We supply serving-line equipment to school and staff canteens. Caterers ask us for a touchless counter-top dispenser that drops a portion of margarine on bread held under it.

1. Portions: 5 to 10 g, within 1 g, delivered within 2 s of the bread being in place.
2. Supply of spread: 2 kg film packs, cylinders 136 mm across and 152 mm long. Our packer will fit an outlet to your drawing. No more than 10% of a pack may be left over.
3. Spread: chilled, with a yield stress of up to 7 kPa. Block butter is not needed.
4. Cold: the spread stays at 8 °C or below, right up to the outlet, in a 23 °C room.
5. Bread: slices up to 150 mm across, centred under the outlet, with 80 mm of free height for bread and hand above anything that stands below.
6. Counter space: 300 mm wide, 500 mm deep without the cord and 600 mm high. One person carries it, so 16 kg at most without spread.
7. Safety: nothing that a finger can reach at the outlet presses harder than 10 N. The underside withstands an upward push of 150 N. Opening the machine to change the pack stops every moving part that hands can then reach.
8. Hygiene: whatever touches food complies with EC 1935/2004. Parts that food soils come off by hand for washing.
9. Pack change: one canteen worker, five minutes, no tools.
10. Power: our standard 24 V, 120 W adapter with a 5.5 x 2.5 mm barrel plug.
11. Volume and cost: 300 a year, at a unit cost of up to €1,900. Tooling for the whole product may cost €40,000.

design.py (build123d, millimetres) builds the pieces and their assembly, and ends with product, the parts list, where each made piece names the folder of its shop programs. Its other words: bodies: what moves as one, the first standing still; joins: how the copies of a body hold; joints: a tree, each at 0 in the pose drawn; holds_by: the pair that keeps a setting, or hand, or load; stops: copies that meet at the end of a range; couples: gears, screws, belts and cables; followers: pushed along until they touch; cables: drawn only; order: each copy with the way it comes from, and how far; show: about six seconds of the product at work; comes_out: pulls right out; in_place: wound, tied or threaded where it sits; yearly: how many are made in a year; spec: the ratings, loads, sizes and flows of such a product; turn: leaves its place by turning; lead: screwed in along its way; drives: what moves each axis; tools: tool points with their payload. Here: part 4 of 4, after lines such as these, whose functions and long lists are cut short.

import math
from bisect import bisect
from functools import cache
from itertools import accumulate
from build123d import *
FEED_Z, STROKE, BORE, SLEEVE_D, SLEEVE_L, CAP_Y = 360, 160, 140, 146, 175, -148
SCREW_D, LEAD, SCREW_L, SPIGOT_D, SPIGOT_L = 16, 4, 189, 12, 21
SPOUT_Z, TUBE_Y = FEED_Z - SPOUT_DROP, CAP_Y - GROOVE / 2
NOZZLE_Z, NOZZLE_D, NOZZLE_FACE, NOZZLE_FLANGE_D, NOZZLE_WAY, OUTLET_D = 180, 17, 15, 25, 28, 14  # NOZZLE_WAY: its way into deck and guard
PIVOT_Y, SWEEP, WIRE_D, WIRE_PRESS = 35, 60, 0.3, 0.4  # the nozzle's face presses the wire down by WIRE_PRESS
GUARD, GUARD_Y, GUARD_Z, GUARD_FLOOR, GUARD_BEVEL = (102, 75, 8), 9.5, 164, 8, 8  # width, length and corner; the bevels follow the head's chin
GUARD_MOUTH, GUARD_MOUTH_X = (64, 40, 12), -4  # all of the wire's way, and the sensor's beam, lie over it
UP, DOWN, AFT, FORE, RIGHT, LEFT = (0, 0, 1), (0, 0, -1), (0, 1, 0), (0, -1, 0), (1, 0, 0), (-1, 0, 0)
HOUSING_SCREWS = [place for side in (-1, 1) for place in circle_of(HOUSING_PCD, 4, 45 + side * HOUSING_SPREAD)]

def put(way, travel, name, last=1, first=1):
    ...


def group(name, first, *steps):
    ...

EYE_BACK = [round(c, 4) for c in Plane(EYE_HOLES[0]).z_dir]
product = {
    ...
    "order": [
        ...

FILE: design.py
        group("motor", ["Feed motor-1", "Motor shaft-1"], put(FORE, 30, "Motor plate"), put(FORE, 12, "Motor screw", 4), put(RIGHT, 10, "Motor key"), put(FORE, 25, "Motor pulley"), put(RIGHT, 10, "Pulley set screw")),
        put(UP, 60, "@motor"), put(FORE, 10, "Tension screw", 4),
        put(AFT, 100, "Main board"), put(AFT, 10, "Board screw", 4),
        group("tray", ["Tray-1"], put(DOWN, 5, "Tray nut", 8), put(UP, 5, "Deck nut", 4), put(LEFT, 5, "Tray edge nut"), put(RIGHT, 5, "Tray edge nut", 2, 2), put(UP, 10, "Cable bush", 2)),
        put(UP, 30, "@tray"), put(UP, 12, "Tray screw", 4), put(UP, 10, "Cable clip", 4),
        put(UP, 10, "Switch bracket", 2), put(UP, 10, "Bracket screw", 8, 5), put(UP, 30, "Travel switch", 2), put(DOWN, 23, "Switch nut"), put(DOWN, 23, "Switch nut", 3, 3), put(UP, 30, "Switch nut", 2, 2), put(UP, 30, "Switch nut", 4, 4),
        put(UP, 10, "Latch post", 2), put(UP, 10, "Bracket screw", 4), put(FORE, 10, "Guide pin", 2), put(AFT, 8, "Pin screw", 2), put(FORE, 10, "Pot magnet", 2), put(AFT, 8, "Magnet nut", 2), put(FORE, 10, "Spring contacts"), put(FORE, 10, "Cover switch"),
        group("housing", ["Bearing housing-1"], {"put": ["Bearing outer ring-2", "Bearing inner ring-2"], "from": FORE, "travel": 50}, {"put": ["Bearing outer ring-1", "Bearing inner ring-1"], "from": FORE, "travel": 35}, put(FORE, 20, "Circlip")),
        group("hub", ["Hub-1"], put(FORE, 30, "Feed nut"), put(FORE, 15, "Nut screw", 4)),
        group("piston", ["Piston-1"], put(FORE, 10, "Wiper")),
        group("ram", ["Feed screw-1"], put(FORE, 25, "Pusher"), put(UP, 65, "Drive pin"), put(UP, 50, "Spring pin"), put(FORE, 27, "Rod screw", 2), put(AFT, 12, "Stop washer", 2), put(AFT, 12, "Guide rod", 2),
              {**put(FORE, 15, "@piston"), "turn": {"at": [0, 0, FEED_Z], "axis": AFT, "angle": 90}}, put(AFT, 12, "Ball plunger"), {**put(AFT, 200, "@hub"), "lead": LEAD, "at": [0, 0, FEED_Z]}),
        group("feed", ["Bulkhead-1"], put(FORE, 10, "Rod bush", 2), put(AFT, 10, "Rod bush", 4, 3), put(AFT, 15, "@housing"), put(AFT, 20, "Housing screw", len(HOUSING_SCREWS)), put(FORE, 28, "Tie rod", 4), put(FORE, 220, "Sleeve seat"),
              put(FORE, 400, "@ram"), {"put": ["Key-1"], "path": [[5, 0, 0], [0, 35, 0]]}, put(AFT, 150, "Hub pulley"), put(AFT, 120, "Lock nut"), put(AFT, 10, "Stop collar", 2), put(AFT, 28, "Collar screw", 2),
              group("bridge", ["Hood bridge-1"], put(DOWN, 5, "Bridge nut", 2)), put(AFT, 15, "@bridge"), put(AFT, 15, "Tie washer", 2), put(AFT, 15, "Tie nut", 4),
              put(RIGHT, 10, "Cable clip", 5, 5), put(LEFT, 10, "Cable clip", 6, 6)),
        group("well", ["Cold well-1"], put(UP, 12, "Thermistor", 2, 2), put(UP, 70, "Well jacket")),
        group("cooler", ["Sleeve-1"], put(RIGHT, 80, "Heat pipe", 3), put(LEFT, 80, "Heat pipe", 6, 4), put(UP, 10, "Cold saddle"), put(DOWN, 10, "Cold link"), put(RIGHT, 12, "Thermistor"),
              put(RIGHT, 80, "Insulation"), put(LEFT, 80, "Insulation", 2, 2), put(DOWN, 30, "@well"), put(DOWN, 80, "Well screw", 2), put(UP, 10, "Module gasket"), put(UP, 10, "Cooling module"), put(UP, 10, "Heat sink"),
              put(UP, 62, "Sink bush", 4), put(UP, 60, "Sink spring", 4), put(UP, 72, "Sink screw", 4),
              {"put": ["Fan frame-1", "Fan rotor-1"], "from": AFT, "travel": 10}, put(AFT, 40, "Fan screw", 4), put(LEFT, 10, "Thermal cut-out"), put(LEFT, 10, "Cut-out screw")),
        {"put": ["@feed"], "path": [[0, 0, 3], [0, -14, 0], [0, 0, 130]]}, put(DOWN, 15, "Bulkhead screw", 2),
        {"put": ["Belt-1"], "in_place": "wound"},  # with the motor slid up, the endless belt goes round its pulley, over the screw's tail and on to the hub's flangeless pulley
        put(FORE, 220, "@cooler"), group("plate", ["Front plate-1"], put(AFT, 20, "Pack switch"), put(FORE, 10, "Switch nut", 5, 5)), put(FORE, 90, "@plate"),
        put(FORE, 40, "Plate washer", 4), put(FORE, 40, "Plate nut", 4), put(DOWN, 12, "Front plate screw", 2), put(AFT, 40, "Air duct"),
        group("shaft", ["Cutter shaft-1"], *[{"put": [f"Clutch plunger-{k}", f"Clutch ball-{k}"], "from": UP, "travel": 12} for k in (1, 2)]),
        group("servo", ["Servo-1", "Servo output-1"], put(DOWN, 8, "Servo horn"), put(DOWN, 8, "Horn screw")),
        group("cutter", ["Cutter block-1"], put(DOWN, 16, "Shaft bush"), put(UP, 32, "Shaft bush", 2, 2), put(DOWN, 10, "Shaft seal"), put(UP, 75, "@shaft"), put(UP, 20, "@servo"), put(UP, 12, "Servo screw", 4)),
        group("deck", ["Cutter deck-1"], put(UP, 22, "Guard standoff", 2), put(DOWN, 12, "Sensor standoff", 2), put(UP, 30, "@cutter"), put(DOWN, 12, "Block screw", 2),
              group("eye", ["Sensor seat-1"], put(EYE_BACK, 10, "Sensor board"), put(EYE_BACK, 12, "Sensor screw", 2)), put(UP, 10, "@eye"), put(UP, 8, "Seat screw", 2)),
        put(DOWN, 85, "@deck"), put(DOWN, 10, "Deck screw", 4),
        group("panel", ["Rear panel-1"], put(LEFT, 5, "Panel nut", 2), put(RIGHT, 5, "Panel nut", 4, 3), put(AFT, 20, "Power socket"), put(FORE, 20, "Socket nut"), put(AFT, 20, "Rocker switch"), put(AFT, 20, "Jog switch"), put(FORE, 10, "Duct collar")),
        put(AFT, 30, "@panel"), put(AFT, 10, "Panel screw", 4),
        put(RIGHT, 130, "Right shell"), put(LEFT, 130, "Left shell"), put(RIGHT, 12, "Shell screw", 3), put(LEFT, 12, "Shell screw", 6, 4),
        put(UP, 180, "Hood"), put(UP, 30, "Hood screw", 2),
        group("bow", ["Cutter bow-1"], put(UP, 5, "Cutter wire")), put(DOWN, 20, "@bow"), put(DOWN, 15, "Cutter nut"), put(DOWN, 35, "Guard"), put(DOWN, 20, "Guard screw", 2),
        put(FORE, 200, "Pack outlet"), put(FORE, 45, "Outlet cap"), put(FORE, 16, "Cap nut", 4), put(FORE, 175, "Cap cover"),
        put(UP, 30, "Foot cover"), put(UP, 12, "Foot screw", 2), put(UP, 10, "Cup"),
        group("screen", ["Bezel-1"], put(FORE, 10, "Display standoff", 4), put(AFT, 10, "Pane"), {"put": ["Display panel-1", "Display board-1"], "from": AFT, "travel": 10}, put(AFT, 8, "Display screw", 4)),
        group("right bracket", ["Nose bracket-1"], put(LEFT, 5, "Nose nut", 2), put(AFT, 10, "Contact pads")),
        group("left bracket", ["Nose bracket-2"], put(RIGHT, 5, "Nose nut", 4, 3), put(AFT, 10, "Switch magnet")),
        group("nose", ["Nose-1"], put(AFT, 130, "@screen"), put(AFT, 40, "Drip dam"), put(AFT, 60, "@right bracket"), put(AFT, 60, "@left bracket"), put(RIGHT, 10, "Nose screw", 2), put(LEFT, 10, "Nose screw", 4, 3)),
        put(FORE, 130, "@nose"), put(AFT, 15, "Power plug"),
    ],
    "show": [{"light": True, "seconds": 0.3}, {"move": {"feed": 1}, "seconds": 1.5}, {"move": {"feed": 0.7}, "seconds": 0.2}, {"move": {"cutter": SWEEP}, "seconds": 0.3}, {"move": {"cutter": 0}, "seconds": 0.3},
             {"move": {"feed": STROKE}, "seconds": 2, "steady": True}, {"move": {"feed": 0}, "seconds": 1.5, "steady": True},
             {"move": {"nose": 130}, "seconds": 0.8}, {"move": {"nose": 0}, "seconds": 0.8}],
    "spec": {"grams": 12200,
             "volts": 24, "watts": 120,  # the adapter's rating; the machine draws about 100
             "loads": [{"joint": "feed", "newtons": 11500}, {"in": "Sleeve-1", "bar": 7.5}, {"on": "Guard-1", "newtons": 150, "way": UP, "at": [GUARD_MOUTH_X + GUARD_MOUTH[0] / 2 + 5, 0, GUARD_Z]}],  # feed and sleeve: at a stall
             "flows": [{"of": "spread", "bar": 4.9, "in": [0, CAP_Y - 2, SPOUT_Z], "out": [0, 0, NOZZLE_Z + 2], "bore": 12}]},
}
